We need a robotics starter set for schools and clubs that already teach with the BBC micro:bit. It's a 16-channel servo driver board that takes the card, four 9 g servos and a holder for four AA cells (6 V), with the card supplied. Plan on 10,000 sets a year. Spares for bought-in servos keep drying up, so the servos and the holder are to be our own design. I'd like a set to cost under £30 to make, card and cells included. We mould, stamp, turn and mill in house and run a board assembly line. Outside we have toolmakers, casters, platers, sheet metal people and the usual catalogue suppliers.

The card is 51.6 wide, 42 high and 1.6 mm thick, with edge contacts at 1.27 mm, and its spare pins should stay reachable. Servo plugs are the usual three-way 2.54 mm. The board must stay within 75 x 55 mm in plan with the card in, and either lie on a desk or screw down. The loaded holder must fit 70 x 65 x 18 mm and take cells up to 14.5 x 50.5. The whole set should weigh under 200 g. Our panels have 24 x 13 mm servo openings with M2 screws 28 mm apart, and our horns fit the 21-tooth, 4.8 mm spline.

Each servo swings half a turn, in 0.4 s or less unloaded, and holds a steady 3 N pull at least 12 mm from its axis. Pupils will grab a horn now and then, and that mustn't strip it. Some clubs will fill all the outputs from a bigger 6 V pack, so allow 8 A. Others have receiver packs with a three-way plug. Someone will wire the supply backwards, and it has to survive that. One switch turns everything off. It's all indoor, dry use.

---

The servo sets the hardest numbers. A 3 N pull at 12 mm is 0.036 N m, held steadily, inside a case that drops through a 24 x 13 mm opening. Plastic gears shouldn't work near stall every day, so I want at least three times that at stall. Half a turn in 0.4 s means at least 450 degrees a second. At 10,000 sets there are 40,000 servos a year. That pays for moulds, and the £30 rules out cut metal gears, coreless motors and magnetic encoders.

**An upright card behind sixteen plugs**

The card can lie flat or stand up. Flat, I'd need a connector 9 mm deep, 36.6 mm of card beyond it and 7.6 mm of servo pins. That is 53 mm before the spare-pin pads and the switch, and the limit is 55. Standing up, the card takes only 6.9 mm of the board's depth, for the connector and its solder tails. The board comes to 68 x 46.5 x 1.6 mm, and the switch lever brings the depth to 47.9 mm. The 40-way connector has a 52.2 x 1.9 mm slot and a soldered hold-down at each end, because pupils will lean on the card. Twenty-one pads at 2.54 mm along the edge bring out the card's pins.

A PWM chip makes all sixteen pulses. The outputs are four bought 3 x 4 pin blocks, with ground at the board's edge, supply in the middle and signal inboard.

For switching, a slide switch directly in the rail would have to carry 8 A. I use a small 0.3 A one that only works the gates of MOSFETs. Set back to back, these also block a reversed supply. The board has two layers of 2 oz copper and a 10 A screw terminal. The receiver-pack header has 3 A pins, so the big pack must use the terminal.

A short can burn a pupil, so each way in has a fuse. The terminal's is a 10 A mini blade fuse, which 8 A loads to 80 %. The header's is 3 A, like its pins. Both sit in holders on the board, where a teacher can change them.

Bare, the board would stand on 2 mm solder tails, where it rocks and can short on metal. An ABS base with a 3 mm deep hollow covers them and carries the board all round on its rim. Two 2 x 6 mm screws, the same as the horn's, hold the board to it.

**256 to 1 in a 12 mm case**

I choose a bought brushed can motor, 10 x 8 x 12 mm, giving 0.9 mN m at stall and 27,000 rpm at 6 V. It stands upright at one end, with the output at the other. Between them is a fixed steel pin, 6 mm from the output axis. The gears alternate between the pin and the output axis, so every stage after the first has 6 mm centres.

Three stages would need about 6.35:1 each, or 9 teeth into 57, and on 6 mm centres that is module 0.18. At 0.15 N m the last wheel would carry 29 N. Even with a 5.5 mm face its teeth would see about 29 / (5.5 x 0.18 x 0.36) = 81 MPa, and acetal yields at 68. Four stages allow coarser teeth toward the output:

- 9:47 at module 0.2
- 9:39 at module 0.25
- 9:31 at module 0.3
- 7:23 at module 0.4

The product is 256. With 65 % efficiency, stall torque is 0.9 x 256 x 0.65 = 150 mN m, and speed is 27,000 / 256 = 105 rpm, or 630 degrees a second. I rate it at 600, and at 0.05 N m steady.

At stall the last mesh carries 0.15 / 0.0046 = 32.6 N. With a Lewis factor of about 0.36, the bending stress is 32.6 / (3.9 x 0.4 x 0.36) = 58 MPa. The third and output gears are therefore acetal; the pinion and the first two gears are nylon. Nylon swells, so the top cover is relieved to 10.5 mm round the 10.1 mm second wheel.

The last mesh pushes the 1 mm pin with 36 N, 6.85 mm above its seat and 2.15 mm below its upper socket. The moment is 36 x 6.85 x 2.15 / 9 = 59 N mm, or about 600 MPa. I buy a hardened dowel pin.

The output gear runs in a plain 5.08 mm bore in the tower and, below, on the shaft of the potentiometer that measures its angle. This saves a bearing and a coupling, but the 1.2 mm shaft now carries load. I estimate up to 520 MPa in it at stall, still to be tested, so it is 420 stainless rather than brass. It must be ordered hardened, since annealed 420 yields near 345 MPa. The shaft floats in its rotor. A push on the horn goes through the second gear into a ring on the deck, and the potentiometer is spared.

The case is three ABS mouldings: a top cover with ears, a middle with the deck, and a bottom. They part at 4 and 15.5 mm, so each draws straight out of a two-plate mould with 0.5 degrees of draft. The draft makes the case widest at the lower seam, 23.2 x 12.4 mm. Four 1 x 18 mm screws run from below through the bottom and middle and cut their own thread in the top cover.

A 0.8 mm board lies under the motor and potentiometer and is soldered to both. It carries a controller and a 1.8 A bridge for the motor's 0.65 A stall. The flat three-core lead is pinched between bottom and middle: its 1.2 mm cores lie in a notch 1 mm deep.

The horns are moulded nylon with an outer hole at 14 mm. Two are crosses, pushed on for quick changes, and two are single arms held by a screw.

**Four cells without a loose link**

One cell on top of another would be 29 mm high, and two end to end 101 mm long. Four side by side fit. The bays are 15.4 mm apart in a tray 63.1 x 58 mm, and the largest cells top out at 15.7 mm.

Neighbouring cells face opposite ways, so a link only has to reach the next bay. Each of three conical springs continues as a wire through a tunnel in the rib and ends in an eye at the next bay's plus contact. An eyelet clamps the eye and is itself the contact. Each spring is 7 mm long when free and 3.75 mm when fitted, so at 2.1 N/mm it presses with 6.8 N.

The tray is polypropylene, since its curved lips must flex to let the outer cells in. Posts through the floor form the lips' undersides, and a slide at each end forms the wells and tunnels. Eyelets are headed from brass wire, and the one solder tag is stamped. The insulated leads run along the floor, the plus lead through arches under two ribs, and leave by the far wall. Just outside it the plus lead has a 3 A fuse under a shrink sleeve. Four stalled servos and the logic draw 4 x 0.65 + 0.15 = 2.75 A, which it carries.

**Putting it together**

On the driver board, the connector goes on first, then headers, terminal, switch and fuses. The base is screwed on last. In the servo:

1. Press the pinion on the motor. Push motor and potentiometer up into the middle case.
2. Set the pin and stack the gears from above. Back the potentiometer's shaft through the hole in its floor while the output gear is pressed on.
3. Grease the gears and close the top. Solder the board and lead, close the bottom, drive the screws and stick a label on each side.

In the holder, the springs go in tilted, eye first, before the eyelets are rolled over. The fuse is soldered into the plus lead once that is through the wall. For service, the same four screws hold both covers, so a servo should be opened upside down or the gears may lift out.

**What holds and what is thin**

- Board in plan: met, 68 x 47.9 mm of 75 x 55 with its base. On a desk it stands on the base's four feet. To screw it down, take the board off, fix the base with two M2.5 screws through its floor and put the board back.
- Card, spare pins, plugs and receiver pack: met, with the receiver pack limited by its 3 A pins.
- Holder: met without its lead, 63.1 x 58 x 15.7 mm of 70 x 65 x 18 with the largest cells. The lead's fuse makes it 72 mm long, so it must be turned along the far wall, where its 4.2 mm sleeve fits in the 7 mm left. Only spring friction holds the inner two: at a coefficient of 0.1 that is 2 x 0.1 x 6.8 = 1.4 N against 0.23 N of weight.
- Mass: not shown. Board 31, card 8, servos 36, holder 15 and cells 92 make an estimated 182 g against 200, before clutches and lead protection. A complete set has to be weighed.
- Panel: met for the 24 x 13 opening, 23.2 x 12.6 mm over the labels, ear holes 28 mm apart. They are 2.0 mm wide, so an M2 screw has no play in them; they must be opened to 2.2 mm. From above, the lead's end has to go in first, tilted. The spline is the standard one, 21 teeth on 4.8 mm.
- Swing: met. The stops are 95 degrees each side of the middle, and 180 / 600 = 0.3 s by calculation.
- Pull: met for torque. 3 N at 14 mm is 0.042 N m against 0.15 at stall. Holding it steadily isn't shown: the motor draws about 0.65 x 0.042 / 0.15 = 0.18 A, or 0.18² x 6 / 0.65 = 0.3 W of heat in a closed case. Its temperature has to be worked out before the 0.05 N m rating stands.
- Grabbed horn: not met. 58 MPa against 68 allows a stall now and then, not as a habit, and a hand that forces the horn round can load the teeth harder than the motor does: against a stalled motor at least 0.9 x 256 = 230 mN m, or 58 x 230 / 150 = 89 MPa. The output gear needs a slip clutch between its teeth and its shaft, set near 0.12 N m, with the stop lug on the shaft's side, or a slip would cost swing. There the clutch can't spare the stop: lug and ribs meet on 1.0 mm² of ABS, which yields at about 45 N, 4.1 mm from the axis, or 45 x 4.1 / 14 = 13 N at the horn's outer hole. A hand can push harder, so the stop must be larger too. The room for both in the tower has to be worked out, and slip and stop tested. I also estimate 3 degrees of play at the horn.
- 8 A: the terminal is rated for 10 A, but board heating is to be tested. All sixteen servos stalled would draw 10.4 A, which a 10 A fuse lets pass. It is there for a short on the board. The thin servo leads and their 3 A plugs can burn before it opens, so on the big pack their protection is not met, and how to do it has to be worked out. Whether half-empty cells still blow the 3 A fuse in the holder's lead is to be tested.
- Reversed supply: blocked by the MOSFETs, to be tested.
- One switch: met for all that the board feeds; a card on its own USB lead or battery stays on. Whether "everything" includes such a card is still to be asked of the buyer. The switch is also the only stop, and a servo holds only while powered.
- Indoor, dry use: met without seals.
- Own design: met for the tray and the servo's case, gears and horns. Motor and potentiometer are bought, so each needs a second source. The card is drawn as a V1, which is no longer made; the V2 has to be checked in its place.
- £30: not costed. Moulded gears, brushed motors, potentiometers and catalogue connectors all serve it. The base, four clutches and the fuses add to it, so the set has to be costed with them before moulds are ordered.

The model that follows still lacks the clutch with its larger stop, the protection of the servo leads, the 2.2 mm ear holes and the turned lead fuse. All four must be in before it is released. The boards' chips and MOSFETs are only noted in it, not drawn.

design.py (build123d, millimetres) builds the pieces and their assembly, and ends with product, the parts list, where each made piece names the folder of its shop programs. Its other words: bodies: what moves as one, the first standing still; joins: how the copies of a body hold; joints: a tree, each at 0 in the pose drawn; holds_by: the pair that keeps a setting, or hand, or load; couples: gears, screws, belts and cables; cables: drawn only; order: each copy with the way it comes from, and how far; show: about six seconds of the product at work; in_place: wound, tied or threaded where it sits; yearly: how many are made in a year; spec: the ratings, loads, sizes and flows of such a product; drives: what moves each axis; tools: tool points with their payload. Part 1 of 2:

FILE: design.py
"""16-channel servo driver board with its microcontroller card, four 9 g servos and a holder for four AA cells."""
import math

from build123d import *


UP = (Align.CENTER, Align.CENTER, Align.MIN)
DOWN = (Align.CENTER, Align.CENTER, Align.MAX)
DRAFT = 0.5
LEAN = math.tan(math.radians(DRAFT))

# ---- Driver board. Its origin is the corner between pad edge and power end; places are (along, down from the pad edge).
BOARD_L, BOARD_W, BOARD_T, BOARD_R = 68, 46.5, 1.6, 2.5
TAIL = 2  # solder tails below the board
BASE_RIM, BASE_DEPTH, BASE_FLOOR, BASE_FOOT, BASE_FOOT_D, BASE_POST_D, BASE_FIXING_Y = 1.2, 3, 1.5, 0.5, 6, 6, 27  # the base covers the tails
PITCH = 2.54  # standard 0.1 inch headers
MOUNT_D, MOUNT_SPAN, MOUNT_Y = 2.4, 60, 21.5
FUSES_AT, FUSE_PITCH, FUSE_HOLE = [(19, 31.5), (21, 22)], 10, 1.5  # for the terminal and for the receiver pack
PAD_COUNT, PAD_X, PAD_Y = 21, 12.6, 2.7
PIN_SIDE, PIN_HOLE, PIN_H, BAR_H, BAR_STANDOFF = 0.64, 1, 8.5, 2.5, 0.6
BLOCKS, BLOCK_WAYS, BLOCK_X, BLOCK_STEP, BLOCK_Y = 4, 4, 28.2, 10.9, 41
INLET_AT = (6.3, 26.2)  # header for a receiver pack
TERMINAL_AT, TERMINAL_PITCH, TERMINAL_HOLE = (4.6, 34.2), 5, 1.3
TERMINAL_H, TERMINAL_FRONT, TERMINAL_BACK, TERMINAL_SHOULDER = 10, 4, 3.6, 6.4
PROBE_D, PROBE_Y, DOVETAIL_Y, DOVETAIL_W, DOVETAIL_OUT = 1.1, 2.8, 2.6, 1.2, 0.6
CAGE_W, CAGE_D, CAGE_Z, CAGE_WALL, CLAMP_SCREW = 3.8, 4.8, 1.2, 0.8, 2.5
SWITCH_AT, SWITCH_PITCH, SWITCH_HOLE, SWITCH_TRAVEL = (8.8, 44), 2.5, 0.9, 2
SWITCH_L, SWITCH_W, SWITCH_H, LEVER_W, LEVER_OUT = 8.6, 3.4, 3.7, 1.8, 2.2
FRAME_T, FRAME_WRAP, SWITCH_PIN_W, SWITCH_PIN_T, SWITCH_PIN_Y = 0.2, 1.6, 0.6, 0.4, 1.1
# Edge connector for the BBC micro:bit: 40 ways at 1.27, for a card 1.6 thick
SOCKET_L, SOCKET_W, SOCKET_R, SOCKET_FOOT = 57, 5.8, 1.8, 0.6
SOCKET_H = 10.6 - BOARD_T
SOCKET_AT = (34.4, BOARD_W - 31 - SOCKET_W / 2)
SLOT_L, SLOT_W, SLOT_FLOOR = 52.2, 1.9, 3.6
WAYS, WAY_PITCH, CONTACT_W, CONTACT_T, CONTACT_TAIL = 40, 1.27, 0.6, 0.2, 4
CAVITY_SPAN, CAVITY_D, CONTACT_PRESS = 3, 1.3, 0.35  # each jaw leans on the back of its cavity, and its knee is drawn this far into the card
ANCHOR_SPAN, ANCHOR_W, ANCHOR_H, ANCHOR_T = 54.6, 3.6, 4.5, 0.3  # a metal hold-down in each end of the connector
ANCHOR_LEG, ANCHOR_LEG_L, ANCHOR_LEG_PITCH = 0.7, 1.5, 2.8  # its two legs are soldered in plated holes, and end within the board

# ---- Card, bought complete. Its origin is the middle of the finger edge; the LEDs face -y.
CARD_W, CARD_H, CARD_T, CARD_R, FOIL = 51.6, 42, 1.6, 3, 0.06
RING_XS, RING_Z, RING_D, RING_PAD, FINGER_H = (-21.59, -11.43, 0, 11.43, 21.59), 7.8, 4, 5.6, 6.2
LED_STEP, LED_Z = 4, 21.4
BUTTON_X, BUTTON_Z, BUTTON_SIDE, BUTTON_BODY, BUTTON_D, BUTTON_H, BUTTON_TRAVEL = 20, 22, 6, 3.2, 3.4, 4.5, 0.25
RESET_AT, JST_X = (-10.2, 38.5), -19.6

# ---- Servo case. Its origin is on the output axis, under the case; the motor lies toward +x.
CASE_L, CASE_W, CASE_H, CASE_R, WALL, MIDDLE_WALL = 23, 12.2, 22, 0.8, 1, 1.05
AXIS_IN = CASE_W / 2
CASE_MID = CASE_L / 2 - AXIS_IN
LOW_SEAM, TOP_SEAM, DECK_UNDER, DECK_TOP = 4, 15.5, 14.6, 16
SPREAD = (TOP_SEAM - LOW_SEAM) * LEAN  # the case is widest at the lower seam
LIP, LIP_H, LIP_PLAY = 0.45, 0.6, 0.05
EAR_SPAN, EAR_T, EAR_PITCH, EAR_HOLE, EAR_SLIT = 32, 2.5, 28, 2, 1.1  # 9 g servo mounting, M2 screws
TOWER_D, TOWER_TOP, PIN_TOWER_D, TOWER_WALL, ROOF = 12, 26.8, 6, 0.9, 0.9
SCREW_IN, SCREW_D, SCREW_L, SCREW_HEAD, SCREW_SEAT, POST_R = 1.55, 1, 18, 1.9, 0.9, 1.5
TOP_POST_R = 0.4 * SCREW_D + 0.95
CORE_D, LEAD_SQUEEZE = 1.2, 0.2  # one core of the flat lead, and how much the case pinches it
LEAD_Z = LOW_SEAM - (CORE_D - LEAD_SQUEEZE) / 2
LABEL_L, LABEL_H, LABEL_T, LABEL_R = 21, 10.8, 0.1, 0.6

# ---- Gear train, from the motor on: module, pinion teeth, wheel teeth. 256:1 in all
STAGES = [(0.2, 9, 47), (0.25, 9, 39), (0.3, 9, 31), (0.4, 7, 23)]
PRESSURE, BACKLASH = 25, 0.04
SHIFT, PINION_ADDENDUM, TIP_PLAY = 0.3, 0.9, 0.25  # in modules; the shift makes pinion and wheel teeth equally strong
WHEEL_Z = [(16.2, 17), (17.2, 18.4), (18.6, 20.8), (21, 24.9)]
# The bores are moulded on ground pins. Contact ratios are 1.22 to 1.28, and 1.09 to 1.13 with all play taken up.
END_PLAY, BORE_PLAY, GEAR_ROOM, LEAD_IN = 0.1, 0.05, 10.4, 0.3
SECOND_GEAR_ROOM, SECOND_GEAR_ROOM_X = 10.5, -0.05  # the second wheel is the largest: its nylon swells, and the load pushes it away from the pin
PIN_X = STAGES[3][0] * (STAGES[3][1] + STAGES[3][2]) / 2
MOTOR_X = PIN_X + STAGES[0][0] * (STAGES[0][1] + STAGES[0][2]) / 2
PIN_D, PIN_L, PIN_Z, PIN_BOSS, PIN_FIT = 1, 12, 14.2, 2.9, 0.01
PINION_Z, PINION_H, PINION_BORE_L, SHAFT_GRIP = 16.1, 2.2, 1.5, 0.02  # the third wheel overhangs the pinion and keeps it in mesh
THRUST_D = 6  # a push on the horn goes through the second gear into this ring on the deck, past the potentiometer
SPLINE_D, SPLINE_TEETH, SPLINE_DEPTH, SPLINE_Z, SPLINE_TOP = 4.8, 21, 0.25, 26.9, 29.7  # standard micro servo spline
JOURNAL_D, JOURNAL_PLAY, BEARING_D = 5, 0.08, 6.4
SWING, OVERTRAVEL, LUG_ANGLE, LUG_R = 90, 5, 24, 4.85
MOTOR_D, MOTOR_FLATS, MOTOR_L, MOTOR_SHAFT, MOTOR_SHAFT_FLAT, MOTOR_BUSH, MOTOR_TAB_Y = 10, 8, 12, 0.8, 0.25, 3.6, 3.4
MOTOR_TOP, MOTOR_CAP = 14.9, 1.2  # it sits in a recess of the deck; its nylon end cap keeps the steel can off the board
POT_W, POT_H, POT_BUSH, POT_SHAFT, POT_FLAT, POT_COLLAR, POT_TOP = 9, 4, 4, 1.2, 0.4, 2, 23.3
POT_FLOOR, POT_FLOAT = 0.5, 0.4  # its shaft is free to slide this far in its rotor
POT_LEG_X, POT_LEG_PITCH = 4.2, 2.5
HOOK_W, HOOK_T, HOOK_L, HOOK_BARB, HOOK_ROOM = 3.2, 0.9, 4.6, 0.4, 0.5  # the potentiometer hangs in the deck by two hooks
PCB_T, PCB_W, PCB_FROM, PCB_TO, PCB_CORNER, PCB_HOLE = 0.8, 9.6, -4.8, 15.6, 2.7, 1
PCB_Z = MOTOR_TOP - MOTOR_L - PCB_T
PCB_ROOM, PCB_TAIL, BUSH_TAIL = 0.4, 0.5, 0.15  # free room under the board, and how far the legs and the motor's rear bush reach through it
LEAD_PAD_X, LEAD_PAD_PITCH = -3.6, 1.3
HORN_Z, HORN_TOP, HUB_D, ARM_T, ARM_TIP, ARM_ROOT, HORN_RECESS = 27.2, 31.6, 7, 1.4, 4, 5.4, (4.6, 1)
LONG_ARM, SHORT_ARM, ARM_HOLE, ARM_HOLE_STEP, HORN_GRIP = 16, 10, 1, 2, 0.015  # the horn pushes on with 15 to 35 N
HORN_SCREW_D, HORN_SCREW_L, HORN_SCREW_HEAD = 2, 6, 3.8
PLUG_H, PLUG_T, PLUG_W = 14, 2.5, 7.8  # JR servo plug
TIE_W, TIE_T, TIE_BUNDLE = 2.5, 0.8, 6.6

# ---- Battery holder. Its origin is the middle of its underside; the cells lie along y.
TRAY_W, TRAY_L, TRAY_H, TRAY_R, FLOOR_T, END_T, SIDE_T = 63, 58, 15, 4, 1.2, 1.5, 1.2
CELL_D, CELL_L, CELL_NUB, BAY = 14.3, 50.3, (5.1, 1.2), 15.4  # IEC LR6; the bays take the largest, 14.5 x 50.5
CELL_Z = FLOOR_T + CELL_D / 2
BAY_XS = [BAY * (k - 1.5) for k in range(4)]
SIDE_H, GRIP_ANGLE, GRIP_FROM, GRIP_TO = 7.5, 38, 8.2, 25.4  # the curved lips that keep the outer cells in
RIB_T, RIB_H, RIB_END_H, RIB_FLAT, RIB_SLOPE = 0.7, 6, 13.5, 2, 6
FIXING_D, FIXING_SPAN, FIXING_HEAD = 2.9, 28, 5.6  # between the inner cells, where an M2.5 pan head clears them
EYELET_D, EYELET_BORE, EYELET_FLANGE, EYELET_ROLL, EYELET_T, WELL_D, WELL_DEPTH = 2.5, 1.7, 4.2, 3.7, 0.35, 6.4, 0.6
WIRE_D, EYE_R, COIL_R, BASE_R, KNEE_R, SPRING_TURNS, SPRING_FREE = 0.6, 1.6, 2.3, 3.8, 1.2, 2.5, 7
EYELET_GRIP = END_T - WELL_DEPTH + WIRE_D
SPRING_SEAT = TRAY_L / 2 - END_T
SPRING_H = 2 * SPRING_SEAT - CELL_L - WIRE_D - EYELET_T
# The cells lie in series from bay to bay, so that no link passes a cell. Places are (bay, end); end -1 is the near wall.
SPRING_PLACES = [(0, 1), (1, -1), (2, 1)]  # each reaches through a rib to the plus eyelet of the next bay
PLUS_PLACE, MINUS_PLACE = (0, -1), (3, -1)
WINDOW_W, WINDOW_Z, WINDOW_TOP = 2, 2.6, 10  # in the end wall at each such rib
TUNNEL_DEPTH, TUNNEL_TOP = WIRE_D + 0.25, CELL_Z + WIRE_D / 2 + 0.15  # the rib's roof keeps the spring from lifting
LEDGE_W, LEDGE_DEPTH, LEDGE_TOP = 1, 1.3, CELL_Z - BASE_R - WIRE_D / 2 - 0.05  # and a ledge keeps it from sinking
ARCH_XS, ARCH_W, ARCH_DEPTH, ARCH_H = (-BAY, 0), 2.4, 3, 2.8  # the plus lead passes under two ribs at the near wall
TAG_D, TAG_W, TAG_L, TAG_ANGLE, TAG_EYE, TAG_EYE_AT = 5.8, 2.6, 8, 45, 0.8, 6.4
TAG_OUTLINE = [(-TAG_D / 2, TAG_D / 2, 2.2), (-TAG_D / 2, -TAG_D / 2, 2.2), (TAG_L, -TAG_W / 2, 1), (TAG_L, TAG_W / 2, 1)]  # corners and their radii
WIRE_HOLE, WIRE_OFF, WIRE_Z = 1.5, 2.6, 2.1  # where the leads leave, each side of the third rib
LEAD_FUSE_L = 12  # with its sleeve, in the plus lead outside the far wall

# ---- Where the units lie. Servos: axis x, y, heading of the case, and the horn's angle from mid travel.
SERVOS = [(-61.3, -13.6, -92.5, 43), (-92, 13.8, 89, 34), (-84.3, 67.5, -88.5, -26), (-42.7, 72.7, -90, 0)]
BOARD_AT = Pos(BOARD_L / 2, -BOARD_W / 2, BASE_FOOT + BASE_FLOOR + BASE_DEPTH) * Rot(0, 0, 180)
TRAY_AT = Pos(84.4, -31.6, 0) * Rot(0, 0, 0.3)
PLUG_BLOCKS = (0, 1, 3, 2)  # each servo is on the first output of this header: 1, 5, 13 and 9
TIES = [((-46.5, 43.5, 20), -45), ((-18, 75, 4.1), -72)]  # place and heading of each bundle
# The loose run of each servo lead: x, y, z and the roll of the flat cable. A pair of numbers is a bundle: its loops' reach on and back.
LEAD_RUNS = [
    [(-60.5, -1, 6, 180), (-60, 5, 14, 160), (-59, 12, 21, 100), (-56, 20, 28, 60), (-53, 28, 33, 10), (-51, 39, 35, 0), (-50.5, 52, 33, 10),
     (-52, 62, 28, 30), (-55, 65, 21, 50), (-58, 63, 14, 70), (-58, 56, 8, 110), (-56, 48, 5, 130), (-52, 40, 7, 120), (-46, 31, 14, 80),
     (-40, 27, 24, 30), (-32, 27, 32, 0), (-23, 26, 38, 0), (-11, 26, 41, 0), (-1, 23, 40, 0), (6.5, 19, 34, 0)],
    [(-90.5, 0, 2.6, -180), (-85, -6, 2, -170), (-78, -9, 2, -140), (-72, -6, 2, -110), (-65, -2, 2, -90), (-56, 2, 2, -60), (-52, 8, 3, -20),
     (-50, 20, 8, -20), (-50, 31, 14, -50), (-52, 39, 15, -70), (-57, 43, 14, -90), (-66, 48.5, 14, -110), (-75, 49.5, 11, -110), (-81, 46, 8, -100),
     (-83, 40, 5, -90), (-82, 31, 3, -70), (-79, 23, 5, -30), (-73, 18, 8, 0), (-65, 16, 11, 0), (-54, 16, 16, 0), (-39, 15, 25, 0), (-26, 14, 33, 0),
     (-13, 14.5, 34, 0), (-4.5, 17, 31, 0)],
    [(-83, 80, 5, 170), (-79, 83, 11, 120), (-73, 80, 18, 60), (-66, 73, 23, 10), (-60, 66, 24, -10), (-54, 55, 23, -60), (24, 18),
     (-38, 36, 22.5, -90), (-32, 29, 28, -80), (-26, 22, 30, -70)],
    [(-43, 86, 4, 180), (-41, 94, 7, 140), (-37, 98, 10, 90), (-31, 97, 13, 30), (-25, 92, 13, -10), (-20, 84, 8, -60), (21, 20),
     (-19, 66, 7, -90), (-20, 55, 10, -70), (-19, 40, 18, -40), (-17, 30, 26, -50), (-14, 23, 29, -70)],
]
POWER_RUN = [(101, 24, 2), (95, 32, 3), (87, 40, 5), (78, 45, 7), (69, 45, 8), (61, 40, 9), (53, 32, 9.5), (46, 22, 9.5), (42, 13, 9.5)]
TWIST = 22  # length of one turn of the twisted pair


def on_board(x, y, z=BOARD_T):
    return BOARD_AT * Pos(x, -y, z)


def block_at(k):
    return BLOCK_X + k * BLOCK_STEP, BLOCK_Y


def servo_pins():
    """Signal, supply and ground of each output in turn."""
    return [(x, y) for k in range(BLOCKS) for x in row(block_at(k)[0], PITCH, BLOCK_WAYS) for y in row(BLOCK_Y, PITCH, 3)]


def row(centre, step, count):
    return [centre + step * (k - (count - 1) / 2) for k in range(count)]


def case_screws():
    return [(x, y) for x in row(CASE_MID, CASE_L - 2 * SCREW_IN, 2) for y in row(0, CASE_W - 2 * SCREW_IN, 2)]


def eyelet_places():
    return [PLUS_PLACE, MINUS_PLACE, *[(bay + 1, end) for bay, end in SPRING_PLACES]]


def anchor_legs():
    return [(x, y) for x in row(SOCKET_AT[0], ANCHOR_SPAN, 2) for y in row(SOCKET_AT[1], ANCHOR_LEG_PITCH, 2)]


# ======== Sketches that several pieces share


def case_outline(inset=0.0):
    with BuildSketch() as outline:
        with Locations((CASE_MID, 0)):
            RectangleRounded(CASE_L - 2 * inset, CASE_W - 2 * inset, max(CASE_R - inset, 0.2))
    return outline.sketch


def case_room(inset, post_r, posts=4):
    """The inside of the case, less the screw posts."""
    with BuildSketch() as room:
        add(case_outline(inset))
        with Locations(*case_screws()[:posts]):
            Circle(post_r, mode=Mode.SUBTRACT)
    return room.sketch


def tower_outline(inset=0.0):
    with BuildSketch() as outline:
        Circle(TOWER_D / 2 - inset)
        with Locations((PIN_X, 0)):
            Circle(PIN_TOWER_D / 2 - inset)
    return outline.sketch


def sector(inner, outer, middle, angle):
    with BuildSketch() as ring:
        Circle(outer)
        Circle(inner, mode=Mode.SUBTRACT)
        Polygon((0, 0), polar(2 * outer, middle - angle / 2), polar(2 * outer, middle + angle / 2), align=None, mode=Mode.INTERSECT)
    return ring.sketch


def polar(r, degrees):
    return r * math.cos(math.radians(degrees)), r * math.sin(math.radians(degrees))


def gear_outline(module, teeth, shift, addendum, mate_addendum):
    """Involute teeth with fully rounded roots, the first one on +x."""
    alpha = math.radians(PRESSURE)
    pitch_r = module * teeth / 2
    base, root, tip = pitch_r * math.cos(alpha), pitch_r + module * (shift - mate_addendum - TIP_PLAY), pitch_r + module * (shift + addendum)
    thick = module * (math.pi / 2 + 2 * shift * math.tan(alpha)) - BACKLASH / 2
    involute = lambda a: math.tan(a) - a
    half = lambda r: math.degrees(thick / (2 * pitch_r) + involute(alpha) - involute(math.acos(min(base / r, 1))))
    foot = max(base, root + module / 2)
    flank = (foot, (foot + tip) / 2, tip)
    step = 360 / teeth
    with BuildLine() as tooth:
        for side in (-1, 1):
            ThreePointArc(*[polar(r, side * half(r)) for r in flank])
        ThreePointArc(*[polar(tip, side * half(tip)) for side in (-1, 0, 1)])
        ThreePointArc(polar(foot, half(foot)), polar(root, step / 2), polar(foot, step - half(foot)))
    with BuildSketch() as outline:
        add(Face(Wire([edge.rotate(Axis.Z, k * step) for k in range(teeth) for edge in tooth.edges()])))
    return outline.sketch


def pinion_outline(stage):
    module, teeth, _ = STAGES[stage]
    return gear_outline(module, teeth, SHIFT, PINION_ADDENDUM, 1)


def wheel_outline(stage):
    module, _, teeth = STAGES[stage]
    return gear_outline(module, teeth, -SHIFT, 1, PINION_ADDENDUM)


def spline_outline(grow=0.0):
    step, tip = 360 / SPLINE_TEETH, SPLINE_D / 2 + grow
    corners = ((tip - SPLINE_DEPTH, -0.4), (tip, -0.1), (tip, 0.1), (tip - SPLINE_DEPTH, 0.4))
    with BuildSketch() as outline:
        Polygon(*[polar(r, (k + part) * step) for k in range(SPLINE_TEETH) for r, part in corners], align=None)
    return outline.sketch


def flatted_shaft(d, flat, grip=0.0):
    """A shaft with a flat at that distance from its axis, or the hole that grips it."""
    with BuildSketch() as outline:
        Circle((d - grip) / 2)
        with Locations((flat - grip / 2, 0)):
            Rectangle(d, 2 * d, align=(Align.MIN, Align.CENTER), mode=Mode.SUBTRACT)
    return outline.sketch


def motor_outline(grow=0.0):
    with BuildSketch() as outline:
        Circle(MOTOR_D / 2 + grow)
        Rectangle(MOTOR_FLATS + 2 * grow, 2 * MOTOR_D, mode=Mode.INTERSECT)
    return outline.sketch


def horn_arm(reach, root):
    with BuildSketch() as arm:
        Polygon((0, root / 2), (ARM_TIP / 2 - reach, ARM_TIP / 2), (ARM_TIP / 2 - reach, -ARM_TIP / 2), (0, -root / 2), align=None)
        with Locations((ARM_TIP / 2 - reach, 0)):
            Circle(ARM_TIP / 2)
        with Locations(*[(-x, 0) for x in range(reach - ARM_HOLE_STEP, HUB_D - 2, -ARM_HOLE_STEP)]):
            Circle(ARM_HOLE / 2, mode=Mode.SUBTRACT)
    return arm.sketch


# ======== Servo case


def make_top_cover():
    with BuildPart() as cover:
        extrude(Pos(0, 0, TOP_SEAM) * case_outline(), CASE_H - TOP_SEAM, taper=DRAFT)
        fillet(cover.edges().group_by(Axis.Z)[-1], 0.5)
        with BuildPart() as ears:
            with BuildSketch(Plane.XY.offset(TOP_SEAM)):
                with Locations((CASE_MID, 0)):
                    RectangleRounded(EAR_SPAN, CASE_W, 0.5)
            extrude(amount=EAR_T, taper=DRAFT)
            fillet(ears.edges().group_by(Axis.Z)[-1], 0.3)
        extrude(Pos(0, 0, CASE_H - WALL) * tower_outline(), TOWER_TOP - CASE_H + WALL, taper=DRAFT)
        fillet(cover.edges().group_by(Axis.Z)[-1], 0.4)
        with BuildSketch(Plane.XY.offset(TOP_SEAM)):  # slotted screw holes
            with Locations(*[(x, 0) for x in row(CASE_MID, EAR_PITCH, 2)]):
                Circle(EAR_HOLE / 2)
            with Locations(*[(x, 0) for x in row(CASE_MID, EAR_SPAN, 2)]):
                Rectangle(EAR_SPAN - EAR_PITCH, EAR_SLIT)
        extrude(amount=EAR_T, mode=Mode.SUBTRACT)
        with Locations(*[(x, 0, TOP_SEAM + EAR_T) for x in row(CASE_MID, EAR_PITCH, 2)]):
            Cone(EAR_HOLE / 2 - LEAD_IN, EAR_HOLE / 2 + LEAD_IN, 2 * LEAD_IN, align=DOWN, mode=Mode.SUBTRACT)
        rise = CASE_H - WALL - TOP_SEAM  # gear room
        loft([Pos(0, 0, TOP_SEAM) * case_room(WALL, TOP_POST_R), Pos(0, 0, TOP_SEAM + rise) * case_room(WALL + rise * LEAN, TOP_POST_R + rise * LEAN)], mode=Mode.SUBTRACT)
        extrude(Pos(0, 0, CASE_H - WALL) * tower_outline(TOWER_WALL), TOWER_TOP - ROOF - CASE_H + WALL, taper=DRAFT, mode=Mode.SUBTRACT)
        with BuildSketch(Plane.XY.offset(TOP_SEAM)):  # clears the wheels
            with Locations((0, 0), (PIN_X, 0)):
                Circle(GEAR_ROOM / 2)
        extrude(amount=rise, taper=DRAFT, mode=Mode.SUBTRACT)
        with BuildSketch(Plane.XY.offset(TOP_SEAM)):  # wider as far up as the second wheel can float
            with Locations((SECOND_GEAR_ROOM_X, 0)):
                Circle(SECOND_GEAR_ROOM / 2)
        extrude(amount=WHEEL_Z[1][1] + 4 * END_PLAY - TOP_SEAM, taper=DRAFT, mode=Mode.SUBTRACT)
        roof, thrust, clear = TOWER_TOP - ROOF, WHEEL_Z[3][1] + END_PLAY, WHEEL_Z[3][1] + 2 * END_PLAY
        for side in (-1, 1):  # stop ribs
            rib = sector(JOURNAL_D / 2, TOWER_D / 2 - TOWER_WALL / 2, 180 + side * (SWING + OVERTRAVEL + LUG_ANGLE), LUG_ANGLE)
            extrude(Pos(0, 0, clear) * rib, roof - clear)
        with Locations((PIN_X, 0, clear)):  # blind socket for the gear pin, with a lead-in
            Cylinder(PIN_BOSS / 2, roof - clear, align=UP)
            Cylinder((PIN_D + PIN_FIT) / 2, PIN_Z + PIN_L + END_PLAY - clear, align=UP, mode=Mode.SUBTRACT)
            Cone(PIN_D / 2 + LEAD_IN, PIN_D / 2 - 0.15, LEAD_IN, align=UP, mode=Mode.SUBTRACT)
        with Locations((0, 0, thrust)):  # plain bearing of the output, with a lead-in; its end takes a pull on the horn
            Cylinder(BEARING_D / 2, roof - thrust, align=UP)
            Cylinder((JOURNAL_D + JOURNAL_PLAY) / 2, TOWER_TOP - thrust, align=UP, mode=Mode.SUBTRACT)
            Cone(JOURNAL_D / 2 + LEAD_IN, JOURNAL_D / 2, LEAD_IN, align=UP, mode=Mode.SUBTRACT)
        with Locations(*[(x, y, TOP_SEAM) for x, y in case_screws()]):  # pilot holes
            Cylinder(0.4 * SCREW_D, SCREW_SEAT + SCREW_L + 0.6 - TOP_SEAM, align=UP, mode=Mode.SUBTRACT)
    return cover.part


def make_middle_case():
    with BuildPart() as case:
        extrude(Pos(0, 0, LOW_SEAM) * case_outline(-SPREAD), TOP_SEAM - LOW_SEAM, taper=DRAFT)
        extrude(Pos(0, 0, TOP_SEAM) * case_room(WALL + LIP_PLAY, TOP_POST_R + LIP_PLAY), DECK_TOP - TOP_SEAM)  # the deck locates the top cover
        chamfer(case.edges().group_by(Axis.Z)[-1], LEAD_IN)
        lean = (DECK_UNDER - LOW_SEAM) * LEAN
        # beside the motor the screws run free
        loft([Pos(0, 0, LOW_SEAM) * case_room(MIDDLE_WALL - SPREAD, POST_R, 2), Pos(0, 0, DECK_UNDER) * case_room(MIDDLE_WALL - SPREAD + lean, POST_R + lean, 2)], mode=Mode.SUBTRACT)
        extrude(Pos(0, 0, LOW_SEAM) * case_lip(LIP_PLAY), LIP_H + LIP_PLAY, mode=Mode.SUBTRACT)  # rebate for the bottom cover
        extrude(Pos(MOTOR_X, 0, DECK_UNDER) * motor_outline(0.03), MOTOR_TOP - DECK_UNDER, taper=15, mode=Mode.SUBTRACT)  # recess for the motor
        with Locations((MOTOR_X + MOTOR_FLATS / 2 + 0.03, 0, DECK_UNDER)):  # pad that clocks the motor by its flat
            Box(WALL, 4, 2.5, align=(Align.MIN, Align.CENTER, Align.MAX))
        pin_boss_top = WHEEL_Z[0][0] - END_PLAY
        with Locations((PIN_X, 0, pin_boss_top)):  # seat of the gear pin, with a lead-in
            Cylinder(PIN_BOSS / 2, pin_boss_top - PIN_Z + WALL, align=DOWN)
            Cylinder((PIN_D - PIN_FIT) / 2, pin_boss_top - PIN_Z, align=DOWN, mode=Mode.SUBTRACT)
            Cone(PIN_D / 2 - 0.1, PIN_D / 2 + 0.2, LEAD_IN, align=DOWN, mode=Mode.SUBTRACT)
        with BuildSketch(Plane.XY.offset(DECK_TOP)):  # thrust ring under the second gear, open toward the first
            Circle(THRUST_D / 2)
            with Locations((PIN_X, 0)):
                Circle(GEAR_ROOM / 2, mode=Mode.SUBTRACT)
        extrude(amount=WHEEL_Z[1][0] - END_PLAY - DECK_TOP)
        with BuildSketch(Plane.XY.offset(DECK_UNDER)):  # seats of potentiometer and motor, slots for the hooks
            Circle(POT_BUSH / 2 + 0.02)
            with Locations((MOTOR_X, 0)):
                Circle(MOTOR_BUSH / 2 - 0.02)
            with GridLocations(1, POT_W - HOOK_T - HOOK_ROOM, 1, 2):
                Rectangle(HOOK_W + 0.1, HOOK_T + HOOK_ROOM + 0.04)
        extrude(amount=WHEEL_Z[1][0] - DECK_UNDER, mode=Mode.SUBTRACT)
        for x, z, bush in ((0, DECK_UNDER, POT_BUSH), (MOTOR_X, MOTOR_TOP, MOTOR_BUSH)):  # lead-ins
            with Locations((x, 0, z)):
                Cone(bush / 2 + 0.25, bush / 2 - 0.05, LEAD_IN, align=UP, mode=Mode.SUBTRACT)
        hole, half = SCREW_D / 2 + 0.03, (TOP_SEAM - LOW_SEAM) / 2
        with Locations(*[(x, y, LOW_SEAM + half) for x, y in case_screws()[:2]]):  # screw holes, drafted from both ends
            Cone(hole, hole + half * LEAN, half, align=UP, mode=Mode.SUBTRACT)
            Cone(hole + half * LEAN, hole, half, align=DOWN, mode=Mode.SUBTRACT)
        with Locations(*[(x, y, DECK_UNDER) for x, y in case_screws()[2:]]):
            Cylinder(hole, TOP_SEAM - DECK_UNDER, align=UP, mode=Mode.SUBTRACT)
    return case.part


def case_lip(play=0.0):
    """The step along the inside of both long walls, by which the bottom cover sits in the middle case"""
    with BuildSketch() as lip:
        with Locations((CASE_MID, 0)):
            length = CASE_L - 2 * (SCREW_IN + POST_R + 0.5 - play)
            Rectangle(length, CASE_W + 2 * (SPREAD - WALL + LIP + play))
            Rectangle(length, CASE_W + 2 * (SPREAD - WALL - 4 * play), mode=Mode.SUBTRACT)
    return lip.sketch


def make_bottom_cover():
    with BuildPart() as cover:
        extrude(Pos(0, 0, LOW_SEAM) * case_outline(-SPREAD), -LOW_SEAM, taper=DRAFT)
        fillet(cover.edges().group_by(Axis.Z)[0], 0.4)
        extrude(Pos(0, 0, LOW_SEAM) * case_outline(WALL - SPREAD), WALL - LOW_SEAM, taper=DRAFT, mode=Mode.SUBTRACT)
        pocket = SCREW_IN + SCREW_HEAD / 2 + 0.1
        with BuildSketch(Plane.XY.offset(SCREW_SEAT)):  # corner pads over the screw heads; the board hangs clear of them
            with Locations((CASE_MID, 0)):
                with GridLocations(CASE_L, CASE_W, 2, 2):
                    RectangleRounded(2 * (pocket + WALL), 2 * (pocket + WALL), SCREW_HEAD / 2 + WALL)
            add(case_outline(WALL / 2), mode=Mode.INTERSECT)
        extrude(amount=PCB_Z - PCB_ROOM - SCREW_SEAT)
        extrude(Pos(0, 0, LOW_SEAM) * case_lip(), LIP_H)
        with Locations((MOTOR_X, 0, WALL)):  # crush pip: it backs up the motor, and gives way to a long one
            Cone(0.8, 0.25, PCB_Z - BUSH_TAIL - WALL, align=UP)
        with Locations((-AXIS_IN, 0, LOW_SEAM)):  # notch that grips the lead
            Box(2 * WALL + 1, 3 * CORE_D + 0.4, 2 * (LOW_SEAM - LEAD_Z), align=DOWN, mode=Mode.SUBTRACT)
        with Locations(*case_screws()):
            Cylinder(SCREW_D / 2 + 0.05, PCB_Z, align=UP, mode=Mode.SUBTRACT)
            Cylinder(SCREW_HEAD / 2 + 0.05, SCREW_SEAT, align=UP, mode=Mode.SUBTRACT)  # the screw heads lie sunk
    return cover.part


def make_label():
    with BuildPart() as label:
        with BuildSketch():
            RectangleRounded(LABEL_L, LABEL_H, LABEL_R)
        extrude(amount=LABEL_T)
    return label.part


# ======== Servo gears, horns and electrics


def make_pinion():
    with BuildPart() as pinion:
        extrude(Pos(0, 0, PINION_Z) * pinion_outline(0), PINION_H)
        with Locations((0, 0, PINION_Z)):
            add(tooth_lead_in(0, PINION_H), mode=Mode.INTERSECT)
            Cone(MOTOR_SHAFT / 2 + 0.12, MOTOR_SHAFT_FLAT - 0.05, LEAD_IN, align=UP, mode=Mode.SUBTRACT)  # lead-in
        extrude(Pos(0, 0, PINION_Z) * flatted_shaft(MOTOR_SHAFT, MOTOR_SHAFT_FLAT, SHAFT_GRIP), PINION_BORE_L, mode=Mode.SUBTRACT)  # the shaft stops on its floor
    return pinion.part


def tooth_lead_in(stage, height):
    """The blank of a pinion, chamfered at the top so that the next wheel slides into mesh."""
    module, teeth, _ = STAGES[stage]
    r = module * (teeth / 2 + SHIFT + PINION_ADDENDUM) + 0.05
    with BuildPart() as blank:
        Cylinder(r, height, align=UP)
        chamfer(blank.edges().group_by(Axis.Z)[-1], LEAD_IN)
    return blank.part


def compound_gear(stage, shaft, top):
    low, high = WHEEL_Z[stage]
    with BuildPart() as gear:
        extrude(Pos(0, 0, high) * pinion_outline(stage + 1), top - high)
        add(Pos(0, 0, high) * tooth_lead_in(stage + 1, top - high), mode=Mode.INTERSECT)
        extrude(Pos(0, 0, low) * wheel_outline(stage), high - low)
        with Locations((0, 0, low)):
            Cylinder((shaft + BORE_PLAY) / 2, top - low, align=UP, mode=Mode.SUBTRACT)
            Cone(shaft / 2 + LEAD_IN, shaft / 2, LEAD_IN, align=UP, mode=Mode.SUBTRACT)  # lead-in
    return gear.part


def make_first_gear():
    return compound_gear(0, PIN_D, WHEEL_Z[2][0] - END_PLAY)


def make_second_gear():
    return compound_gear(1, POT_SHAFT, WHEEL_Z[3][0] - END_PLAY)


def make_third_gear():
    return compound_gear(2, PIN_D, WHEEL_Z[3][1] + END_PLAY)


def make_output_gear():
    low, high = WHEEL_Z[3]
    with BuildPart() as gear:
        extrude(Pos(0, 0, low) * wheel_outline(3), high - low)
        with Locations((0, 0, high)):
            Cylinder(JOURNAL_D / 2, SPLINE_Z - high, align=UP)
        lug = sector(BEARING_D / 2 + END_PLAY, LUG_R, 180, LUG_ANGLE)  # stop lug, on teeth that never mesh
        extrude(Pos(0, 0, low) * lug, TOWER_TOP - ROOF - 1.5 * END_PLAY - low)
        extrude(Pos(0, 0, SPLINE_Z) * spline_outline(), SPLINE_TOP - SPLINE_Z)
        extrude(Pos(0, 0, low) * flatted_shaft(POT_SHAFT, POT_FLAT, SHAFT_GRIP), POT_TOP + END_PLAY - low, mode=Mode.SUBTRACT)  # drives the potentiometer
        with Locations((0, 0, low)):
            Cone(POT_SHAFT / 2 + LEAD_IN, POT_FLAT - 0.1, 2 * LEAD_IN, align=UP, mode=Mode.SUBTRACT)  # lead-in
        with Locations((0, 0, SPLINE_TOP)):  # pilot hole of the horn screw
            Cylinder(0.4 * HORN_SCREW_D, HORN_SCREW_L - 0.3, align=DOWN, mode=Mode.SUBTRACT)
    return gear.part


def horn(arms):
    """arms: (angle, reach, width at the root). The socket is the standard 21-tooth spline."""
    with BuildPart() as part:
        with BuildSketch(Plane.XY.offset(HORN_TOP)):
            for angle, reach, root in arms:
                add(horn_arm(reach, root), rotation=angle)
        extrude(amount=-ARM_T)
        with BuildSketch(Plane.XY.offset(HORN_TOP)):
            Circle(HUB_D / 2)
        extrude(amount=HORN_Z - HORN_TOP, taper=DRAFT)
        extrude(Pos(0, 0, HORN_Z) * spline_outline(-HORN_GRIP), SPLINE_TOP - HORN_Z, mode=Mode.SUBTRACT)
        with Locations((0, 0, HORN_Z)):
            Cone(SPLINE_D / 2 + 0.1, SPLINE_D / 2 - 0.4, 0.5, align=UP, mode=Mode.SUBTRACT)  # lead-in
        with Locations((0, 0, HORN_TOP)):
            CounterBoreHole(HORN_SCREW_D / 2 + 0.1, HORN_RECESS[0] / 2, HORN_RECESS[1])
    return part.part


def make_cross_horn():
    return horn([(0, LONG_ARM, ARM_ROOT), (180, LONG_ARM, ARM_ROOT), (90, SHORT_ARM, ARM_ROOT), (270, SHORT_ARM, ARM_ROOT)])


def make_single_horn():
    # its arm is as long as the long ones of the cross horn
    return horn([(0, LONG_ARM, HUB_D - 0.4)])


def make_servo_board():
    with BuildPart() as board:
        with BuildSketch() as outline:
            with Locations(((PCB_FROM + PCB_TO) / 2, 0)):
                Rectangle(PCB_TO - PCB_FROM, PCB_W)
            chamfer(outline.vertices(), PCB_CORNER)
            with Locations((MOTOR_X, 0)):
                Circle(MOTOR_BUSH / 2 + 0.1, mode=Mode.SUBTRACT)
            with Locations(*[(MOTOR_X, y) for y in row(0, 2 * MOTOR_TAB_Y, 2)], *[(POT_LEG_X, y) for y in row(0, POT_LEG_PITCH, 3)]):
                Circle(PCB_HOLE / 2, mode=Mode.SUBTRACT)
        extrude(amount=PCB_T)
    return board.part


def make_motor_can():
    with BuildPart() as can:
        extrude(Pos(0, 0, MOTOR_TOP) * motor_outline(), MOTOR_CAP - MOTOR_L)
        fillet(can.edges().group_by(Axis.Z)[-1], 0.4)
        with Locations((0, 0, MOTOR_TOP)):  # front bush
            Cylinder(MOTOR_BUSH / 2, DECK_TOP - 0.1 - MOTOR_TOP, align=UP)
        Hole(MOTOR_SHAFT / 2 + 0.01)
    return can.part


def make_motor_cap():
    with BuildPart() as cap:
        extrude(Pos(0, 0, MOTOR_TOP - MOTOR_L) * motor_outline(), MOTOR_CAP)
        with Locations((0, 0, MOTOR_TOP - MOTOR_L)):  # rear bush
            Cylinder(MOTOR_BUSH / 2, PCB_T + BUSH_TAIL, align=DOWN)
            Cylinder(MOTOR_SHAFT / 2 + 0.01, MOTOR_CAP, align=UP, mode=Mode.SUBTRACT)
        chamfer(cap.edges().group_by(Axis.Z)[0], LEAD_IN)
        with Locations(*[(0, y, PCB_Z - PCB_TAIL) for y in row(0, 2 * MOTOR_TAB_Y, 2)]):  # solder tabs
            Box(0.7, 0.2, PCB_T + PCB_TAIL, align=UP)
        chamfer(cap.edges().group_by(Axis.Z)[0].filter_by(Axis.Y), 0.25)
    return cap.part


def make_motor_shaft():
    foot = MOTOR_TOP - MOTOR_L + 0.05
    with BuildPart() as shaft:
        with Locations((0, 0, foot)):
            Cylinder(MOTOR_SHAFT / 2, PINION_Z + PINION_BORE_L - foot, align=UP)
        chamfer(shaft.edges().group_by(Axis.Z)[-1], 0.2)
        with Locations((MOTOR_SHAFT_FLAT, 0, PINION_Z - END_PLAY)):
            Box(MOTOR_SHAFT, MOTOR_SHAFT, PINION_H, align=(Align.MIN, Align.CENTER, Align.MIN), mode=Mode.SUBTRACT)
    return shaft.part


def make_pot_body():
    with BuildPart() as pot:
        with BuildSketch(Plane.XY.offset(DECK_UNDER)) as outline:
            Rectangle(POT_W, POT_W)
            chamfer(outline.vertices().group_by(Axis.X)[0], PCB_CORNER)
        extrude(amount=-POT_H)
        with Locations((0, 0, DECK_UNDER)):
            Cylinder(POT_BUSH / 2, DECK_TOP - DECK_UNDER, align=UP)
        root, face = DECK_TOP - HOOK_L, POT_W / 2
        with Locations((0, 0, root)):  # each hook stands free of the body
            with GridLocations(1, POT_W - HOOK_T - HOOK_ROOM, 1, 2):
                Box(HOOK_W + 0.4, HOOK_T + HOOK_ROOM, HOOK_L, align=UP, mode=Mode.SUBTRACT)
        with BuildSketch(Plane.YZ) as hook:
            Polygon((face - HOOK_T, root), (face, root), (face, DECK_TOP), (face + HOOK_BARB, DECK_TOP), (face - 0.1, DECK_TOP + 0.9), (face - HOOK_T, DECK_TOP + 0.9), align=None)
            mirror(hook.sketch_local, Plane.YZ)
        extrude(amount=HOOK_W / 2, both=True)
        with Locations(*[(POT_LEG_X, y, PCB_Z - PCB_TAIL) for y in row(0, POT_LEG_PITCH, 3)]):  # pointed legs
            Box(0.3, 0.6, DECK_UNDER - POT_H - PCB_Z + PCB_TAIL, align=UP)
        chamfer(pot.edges().group_by(Axis.Z)[0].filter_by(Axis.X), 0.25)
        with Locations((0, 0, DECK_UNDER - POT_H + POT_FLOOR)):
            Cylinder(POT_COLLAR / 2 + 0.01, 2 * POT_H, align=UP, mode=Mode.SUBTRACT)
            Cylinder(POT_SHAFT / 2, POT_FLOOR, align=DOWN, mode=Mode.SUBTRACT)  # an anvil backs the shaft through this while the output gear is pressed on
    return pot.part


def make_pot_shaft():
    foot = DECK_UNDER - POT_H + POT_FLOOR + POT_FLOAT
    with BuildPart() as shaft:
        with Locations((0, 0, foot)):
            Cylinder(POT_COLLAR / 2, WHEEL_Z[1][0] - POT_FLOAT - foot, align=UP)
            Cylinder(POT_SHAFT / 2, POT_TOP - foot, align=UP)
        chamfer(shaft.edges().group_by(Axis.Z)[-1], LEAD_IN)
        with Locations((POT_FLAT, 0, WHEEL_Z[3][0])):
            Box(POT_SHAFT, POT_SHAFT, POT_TOP, align=(Align.MIN, Align.CENTER, Align.MIN), mode=Mode.SUBTRACT)
    return shaft.part


def make_gear_pin():
    with BuildPart() as pin:
        Cylinder(PIN_D / 2, PIN_L, align=UP)
        chamfer(pin.edges().filter_by(GeomType.CIRCLE), 0.1)
    return pin.part


def tapping_screw(d, length, head):
    with BuildPart() as screw:
        with BuildSketch(Plane.XZ):
            Polygon((0, -length), (0.1 * d, -length), (d / 2, 0.8 * d - length), (d / 2, 0), (head / 2, 0), (head / 2, 0.83 * d), (0, 0.83 * d), align=None)
        revolve(axis=Axis.Z)
        fillet(screw.edges().group_by(Axis.Z)[-1].filter_by(GeomType.CIRCLE), 0.35 * d)
        with BuildSketch(Plane.XY.offset(0.83 * d)):  # cross recess
            Rectangle(1.1 * d, 0.25 * d)
            Rectangle(0.25 * d, 1.1 * d)
        extrude(amount=-0.5 * d, mode=Mode.SUBTRACT)
    return screw.part


def make_case_screw():
    return tapping_screw(SCREW_D, SCREW_L, SCREW_HEAD)


def make_horn_screw():
    return tapping_screw(HORN_SCREW_D, HORN_SCREW_L, HORN_SCREW_HEAD)


def make_plug():
    with BuildPart() as plug:
        Box(PLUG_T, PLUG_W, PLUG_H, align=UP)
        chamfer(plug.edges().filter_by(Axis.Z).group_by(Axis.X)[0], 0.5)  # keyed side
        with GridLocations(1, PITCH, 1, 3):
            Box(PIN_SIDE - 0.04, PIN_SIDE - 0.04, PIN_H - BAR_H + 0.5, align=UP, mode=Mode.SUBTRACT)  # sockets
            with Locations((0, 0, PLUG_H)):
                Box(1.7, 1.8, 3, align=DOWN, mode=Mode.SUBTRACT)  # the cores enter here
            with Locations((-PLUG_T / 2, 0, 3.5)):
                Box(0.8, 1.5, 3, align=UP, mode=Mode.SUBTRACT)  # latch windows
    return plug.part


def make_cable_tie():
    with BuildPart() as tie:
        with BuildSketch(Plane.YZ):
            Circle(TIE_BUNDLE / 2 + TIE_T)
        extrude(amount=TIE_W / 2, both=True)
        with Locations((0, -TIE_BUNDLE / 2 - 1.6, -1.8)):
            Box(4.6, 3.8, 4.6)  # ratchet head
        Cylinder(TIE_BUNDLE / 2, 5, rotation=(0, 90, 0), mode=Mode.SUBTRACT)
    return tie.part


# ======== Driver board and the parts that stand on it


def board_holes():
    """(along, down, diameter) of every hole for a screw or a pin."""
    holes = [(x, MOUNT_Y, MOUNT_D) for x in row(BOARD_L / 2, MOUNT_SPAN, 2)]
    holes += [(PAD_X + k * PITCH, PAD_Y, PIN_HOLE) for k in range(PAD_COUNT)]
    holes += [(x, y, PIN_HOLE) for x, y in servo_pins() + anchor_legs()]
    holes += [(x, INLET_AT[1], PIN_HOLE) for x in row(INLET_AT[0], PITCH, 3)]
    holes += [(TERMINAL_AT[0], y, TERMINAL_HOLE) for y in row(TERMINAL_AT[1], TERMINAL_PITCH, 2)]
    holes += [(x, y, FUSE_HOLE) for along, y in FUSES_AT for x in row(along, FUSE_PITCH, 2)]
    return holes + [(x, SWITCH_AT[1], SWITCH_HOLE) for x in row(SWITCH_AT[0], SWITCH_PITCH, 3)]


def make_driver_board():
    with BuildPart() as board:
        with BuildSketch():
            RectangleRounded(BOARD_L, BOARD_W, BOARD_R, align=(Align.MIN, Align.MAX))
            for x, y, d in board_holes():
                with Locations((x, -y)):
                    Circle(d / 2, mode=Mode.SUBTRACT)
        extrude(amount=BOARD_T)
    return board.part


def make_board_base():
    # drawn in the board's place, with its rim against the underside at z = 0
    with BuildPart() as base:
        with BuildSketch():
            RectangleRounded(BOARD_L, BOARD_W, BOARD_R, align=(Align.MIN, Align.MAX))
        extrude(amount=-BASE_DEPTH - BASE_FLOOR, taper=DRAFT)
        with BuildSketch():  # room for the solder tails
            with Locations((BOARD_L / 2, -BOARD_W / 2)):
                RectangleRounded(BOARD_L - 2 * BASE_RIM, BOARD_W - 2 * BASE_RIM, BOARD_R - BASE_RIM)
        extrude(amount=-BASE_DEPTH, taper=DRAFT, mode=Mode.SUBTRACT)
        with Locations((BOARD_L / 2, -BOARD_W / 2, -BASE_DEPTH - BASE_FLOOR)):  # feet
            with GridLocations(BOARD_L - 2 * BASE_FOOT_D, BOARD_W - 2 * BASE_FOOT_D, 2, 2):
                Cylinder(BASE_FOOT_D / 2, BASE_FOOT, align=DOWN)
        with Locations(*[(x, -MOUNT_Y, -BASE_DEPTH) for x in row(BOARD_L / 2, MOUNT_SPAN, 2)]):  # posts with pilot holes
            Cylinder(BASE_POST_D / 2, BASE_DEPTH, align=UP)
            Cylinder(0.4 * HORN_SCREW_D, 3 * BASE_DEPTH, mode=Mode.SUBTRACT)
        with Locations(*[(x, -BASE_FIXING_Y, -BASE_DEPTH) for x in row(BOARD_L / 2, FIXING_SPAN, 2)]):  # to screw it down; the heads lie clear of tails and board
            Cylinder(FIXING_D / 2, BASE_FLOOR, align=DOWN, mode=Mode.SUBTRACT)
    return base.part


def make_board_fuse():
    # a mini blade fuse in its holder
    with BuildPart() as fuse:
        Box(16, 7, 8, align=UP)
        with Locations((0, 0, 8)):
            Box(10.9, 3.8, 6.5, align=UP)
        with GridLocations(FUSE_PITCH, 1, 2, 1):
            Box(1.2, 0.6, BOARD_T + TAIL, align=DOWN)
    return fuse.part


def header_bar(columns, rows):
    with BuildPart() as bar:
        with BuildSketch():
            with GridLocations(PITCH, 1, columns, 1):
                RectangleRounded(PITCH, rows * PITCH, 0.6)
            with GridLocations(PITCH, PITCH, columns, rows):
                Rectangle(PIN_SIDE - 0.02, PIN_SIDE - 0.02, mode=Mode.SUBTRACT)
        extrude(amount=BAR_H)
        if rows > 1:  # it stands on a rail along each side
            Box(columns * PITCH, (rows - 1) * PITCH + PIN_SIDE + 0.2, BAR_STANDOFF, align=UP, mode=Mode.SUBTRACT)
    return bar.part


def make_header_pin():
    with BuildPart() as pin:
        with Locations((0, 0, -BOARD_T - TAIL)):
            Box(PIN_SIDE, PIN_SIDE, BOARD_T + TAIL + PIN_H, align=UP)
        chamfer(pin.edges().group_by(Axis.Z)[-1], 0.18)
    return pin.part


def make_servo_header():
    return header_bar(BLOCK_WAYS, 3)


def make_power_header():
    return header_bar(3, 1)


def make_terminal_housing():
    with BuildPart() as housing:
        with BuildSketch(Plane.YZ):
            Polygon((-TERMINAL_FRONT, 0), (TERMINAL_BACK, 0), (TERMINAL_BACK, TERMINAL_SHOULDER), (TERMINAL_BACK - 1, TERMINAL_H),
                    (1.6 - TERMINAL_FRONT, TERMINAL_H), (-TERMINAL_FRONT, TERMINAL_SHOULDER), align=None)
        extrude(amount=TERMINAL_PITCH, both=True)
        with GridLocations(TERMINAL_PITCH, 1, 2, 1):
            with Locations((0, CAGE_D / 2, CAGE_Z)):  # room for the clamp, open to the wire
                Box(CAGE_W, 2 * TERMINAL_FRONT, TERMINAL_SHOULDER - CAGE_Z, align=(Align.CENTER, Align.MAX, Align.MIN), mode=Mode.SUBTRACT)
            with Locations((0, 0, TERMINAL_SHOULDER)):
                Cylinder(CAGE_W / 2, TERMINAL_H, align=UP, mode=Mode.SUBTRACT)
            Cylinder(0.55, CAGE_Z, align=UP, mode=Mode.SUBTRACT)
            with Locations((0, PROBE_Y, TERMINAL_SHOULDER - 0.2)):  # for a test probe
                Cylinder(PROBE_D / 2, TERMINAL_H, align=UP, mode=Mode.SUBTRACT)
        with Locations((0, 0, TERMINAL_H)):
            Box(0.6, 4, 1.5, align=DOWN, mode=Mode.SUBTRACT)  # slot between the poles
        with BuildSketch():  # dovetail by which such blocks are ganged
            with Locations((-TERMINAL_PITCH - DOVETAIL_OUT / 2, DOVETAIL_Y)):
                Trapezoid(DOVETAIL_W, DOVETAIL_OUT, 70, rotation=-90)
        extrude(amount=TERMINAL_SHOULDER)
        with Locations((0, TERMINAL_BACK, TERMINAL_SHOULDER / 2)):  # gate dimple
            Cylinder(0.7, 0.4, rotation=(90, 0, 0), mode=Mode.SUBTRACT)
    return housing.part


def make_terminal_clamp():
    with BuildPart() as clamp:
        with Locations((0, 0, CAGE_Z)):
            Box(CAGE_W, CAGE_D, TERMINAL_SHOULDER - CAGE_Z, align=UP)
            Cylinder(0.5, CAGE_Z + BOARD_T + TAIL, align=DOWN)
        with Locations((0, 0, CAGE_Z + CAGE_WALL)):  # the wire's way in
            Box(CAGE_W - 2 * CAGE_WALL, CAGE_D, 3.2, align=UP, mode=Mode.SUBTRACT)
        with Locations((0, 0, CAGE_Z + CAGE_WALL + CORE_D)):  # clamp screw, down on the wire
            Cylinder(CLAMP_SCREW / 2, TERMINAL_SHOULDER - CAGE_Z - CAGE_WALL - CORE_D, align=UP)
        with Locations((0, 0, TERMINAL_SHOULDER)):
            Cylinder(1.75, 2, align=UP)
        with Locations((0, 0, TERMINAL_SHOULDER + 2)):
            Box(3.6, 0.6, 0.8, align=DOWN, mode=Mode.SUBTRACT)
            Box(0.6, 2, 0.8, align=DOWN, mode=Mode.SUBTRACT)
    return clamp.part


def lever_track():
    with BuildPart() as room:
        with Locations((0, -SWITCH_W / 2, SWITCH_H / 2)):
            Box(LEVER_W + SWITCH_TRAVEL + 0.04, SWITCH_W, LEVER_W + 0.1)
    return room.part


def make_switch_frame():
    # the steel front, folded round both ends
    with BuildPart() as frame:
        with BuildSketch():
            with Locations((0, -SWITCH_W / 2)):
                Rectangle(SWITCH_L, FRAME_WRAP, align=(Align.CENTER, Align.MIN))
            with Locations((0, FRAME_T)):
                Rectangle(SWITCH_L - 2 * FRAME_T, SWITCH_W, mode=Mode.SUBTRACT)
        extrude(amount=SWITCH_H)
        fillet(frame.edges().filter_by(Axis.Z).group_by(Axis.Y)[0], FRAME_T)
        add(lever_track(), mode=Mode.SUBTRACT)
    return frame.part


def make_switch_pin():
    with BuildPart() as pin:
        with BuildSketch(Plane.YZ):
            with BuildLine():
                FilletPolyline((0, -BOARD_T - TAIL), (0, SWITCH_PIN_T), (SWITCH_PIN_Y, SWITCH_PIN_T), (SWITCH_PIN_Y, SWITCH_H), radius=0.3)
            trace(line_width=SWITCH_PIN_T)
        extrude(amount=SWITCH_PIN_W / 2, both=True)
    return pin.part


def make_switch_body():
    with BuildPart() as body:
        with BuildSketch():
            with Locations((0, SWITCH_W / 2)):
                Rectangle(SWITCH_L - 2 * FRAME_T, SWITCH_W - FRAME_T, align=(Align.CENTER, Align.MAX))
                Rectangle(SWITCH_L, SWITCH_W - FRAME_WRAP, align=(Align.CENTER, Align.MAX))
                with GridLocations(SWITCH_L - 2, 1, 2, 1):  # ribs on its back
                    Rectangle(0.8, 0.6)
        extrude(amount=SWITCH_H)
        add(lever_track(), mode=Mode.SUBTRACT)
        with GridLocations(SWITCH_PITCH, 1, 3, 1):
            add(make_switch_pin(), mode=Mode.SUBTRACT)
    return body.part

def make_switch_lever():
    tip = -SWITCH_W / 2 - LEVER_OUT
    with BuildPart() as lever:
        with Locations((0, tip, SWITCH_H / 2)):
            Box(LEVER_W, -tip - 0.05, LEVER_W, align=(Align.CENTER, Align.MIN, Align.CENTER))
            with GridLocations(LEVER_W / 4, 1, 3, 1):  # grip grooves
                Box(0.25, 0.25, LEVER_W, rotation=(0, 0, 45), mode=Mode.SUBTRACT)
    return lever.part


def make_socket_housing():
    with BuildPart() as housing:
        with BuildSketch(Plane.XY.offset(SOCKET_FOOT)):
            RectangleRounded(SOCKET_L, SOCKET_W, SOCKET_R)
        extrude(amount=SOCKET_H - SOCKET_FOOT)
        fillet(housing.edges().group_by(Axis.Z)[-1], 0.3)
        with GridLocations(SLOT_L - 0.6, 1, 2, 1):  # feet, as wide as the housing
            Box(1, SOCKET_W - 0.2, SOCKET_FOOT, align=UP)
        with Locations((0, -0.7, 0)):
            with GridLocations(SOCKET_L - 0.6, 1, 2, 1):
                Box(0.4, 1.4, SOCKET_FOOT, align=UP)
        with GridLocations(ANCHOR_SPAN, 1, 2, 1):  # the hold-downs are pressed in
            Box(ANCHOR_T, ANCHOR_W - 0.04, ANCHOR_H, align=UP, mode=Mode.SUBTRACT)
        with Locations((0, 0, SLOT_FLOOR)):
            Box(SLOT_L, SLOT_W, SOCKET_H, align=UP, mode=Mode.SUBTRACT)
        with BuildSketch(Plane.XY.offset(SOCKET_H)):  # lead-in
            Rectangle(SLOT_L + 1, SLOT_W + 1)
        extrude(amount=-0.6, taper=45, mode=Mode.SUBTRACT)
        with GridLocations(WAY_PITCH, CAVITY_SPAN, WAYS, 2):  # a cavity for each jaw
            Box(CONTACT_W + 0.1, CAVITY_D, SOCKET_H - 1, align=UP, mode=Mode.SUBTRACT)
    return housing.part


def make_socket_anchor():
    with BuildPart() as anchor:
        Box(ANCHOR_T, ANCHOR_W, ANCHOR_H, align=UP)
        with GridLocations(1, ANCHOR_LEG_PITCH, 1, 2):
            Box(ANCHOR_T, ANCHOR_LEG, ANCHOR_LEG_L, align=DOWN)
        chamfer(anchor.edges().group_by(Axis.Z)[0].filter_by(Axis.X), 0.25)
    return anchor.part


def make_socket_contacts():
    back = (CAVITY_SPAN + CAVITY_D - CONTACT_T) / 2
    touch = CARD_T / 2 + FOIL - CONTACT_PRESS + CONTACT_T / 2
    jaw = [(back, CONTACT_T / 2), (back, SLOT_FLOOR), (touch, SOCKET_H - 2.4), (1.5, SOCKET_H - 1.3)]
    with BuildPart() as fork:
        with BuildSketch(Plane.YZ):
            with BuildLine():
                FilletPolyline(*[(-y, z) for y, z in reversed(jaw)], *jaw, radius=0.4)
                Line((-CONTACT_TAIL, CONTACT_T / 2), (-1.6, CONTACT_T / 2))  # solder tail
            trace(line_width=CONTACT_T)
        extrude(amount=CONTACT_W / 2, both=True)
    with BuildPart() as contacts:
        with GridLocations(WAY_PITCH, 1, WAYS, 1):
            add(fork.part)
    return contacts.part


# ======== Card

CARD_FRONT, CARD_BACK = Plane.XZ.offset(CARD_T / 2), Plane.XZ.offset(-CARD_T / 2)


def make_card():
    with BuildPart() as card:
        with BuildSketch(Plane.XZ) as outline:
            Rectangle(CARD_W, CARD_H, align=(Align.CENTER, Align.MIN))
            fillet(outline.vertices().group_by(Axis.Y)[-1], CARD_R)
            fillet(outline.vertices().group_by(Axis.Y)[0], 1)
            with Locations(*[(x, RING_Z) for x in RING_XS]):
                Circle(RING_D / 2 + FOIL, mode=Mode.SUBTRACT)
        extrude(amount=CARD_T / 2, both=True)
    return card.part


def make_card_fingers():
    with BuildPart() as gold:
        for face, way in ((CARD_FRONT, 1), (CARD_BACK, -1)):
            with BuildSketch(face):
                with Locations(*[(x, 0.5) for x in row(0, WAY_PITCH, WAYS) if all(abs(x - ring) > 2 * WAY_PITCH for ring in RING_XS)]):
                    Rectangle(0.9, FINGER_H - 1.4, align=(Align.CENTER, Align.MIN))
                with Locations(*[(x, 0.5) for x in RING_XS]):
                    Rectangle(3 * WAY_PITCH + 0.9, RING_Z - 0.5, align=(Align.CENTER, Align.MIN))
                with Locations(*[(x, RING_Z) for x in RING_XS]):
                    Circle(RING_PAD / 2)
            extrude(amount=way * FOIL)
        with Locations(*[(x, 0, RING_Z) for x in RING_XS]):  # plated holes for 4 mm plugs
            Cylinder(RING_D / 2 + FOIL, CARD_T, rotation=(90, 0, 0))
            Cylinder(RING_D / 2, 2 * CARD_T, rotation=(90, 0, 0), mode=Mode.SUBTRACT)
    return gold.part


def make_card_leds():
    with BuildPart() as leds:
        with BuildSketch(CARD_FRONT):
            with Locations((0, LED_Z)):
                with GridLocations(LED_STEP, LED_STEP, 5, 5):
                    Rectangle(0.9, 1.7)
        extrude(amount=0.6)
    return leds.part


def make_card_chips():
    # radio processor, USB processor, compass and accelerometer on the back: x, z, side
    with BuildPart() as chips:
        with BuildSketch(CARD_BACK):
            for x, z, side in ((14, 28, 6), (-13, 27, 5), (19, 17, 2), (19, 13, 2)):
                with Locations((x, z)):
                    Rectangle(side, side)
        extrude(amount=-0.9)
    return chips.part


def make_button_body():
    with BuildPart() as body:
        with BuildSketch():
            RectangleRounded(BUTTON_SIDE, BUTTON_SIDE, 0.4)
        extrude(amount=BUTTON_BODY)
        with Locations((0, 0, BUTTON_BODY)):
            with GridLocations(BUTTON_SIDE - 1.6, BUTTON_SIDE - 1.6, 2, 2):
                Cylinder(0.5, 0.6, align=UP)  # staked pips
            Cylinder(BUTTON_D / 2 + 0.05, 1 + BUTTON_TRAVEL, align=DOWN, mode=Mode.SUBTRACT)
    return body.part
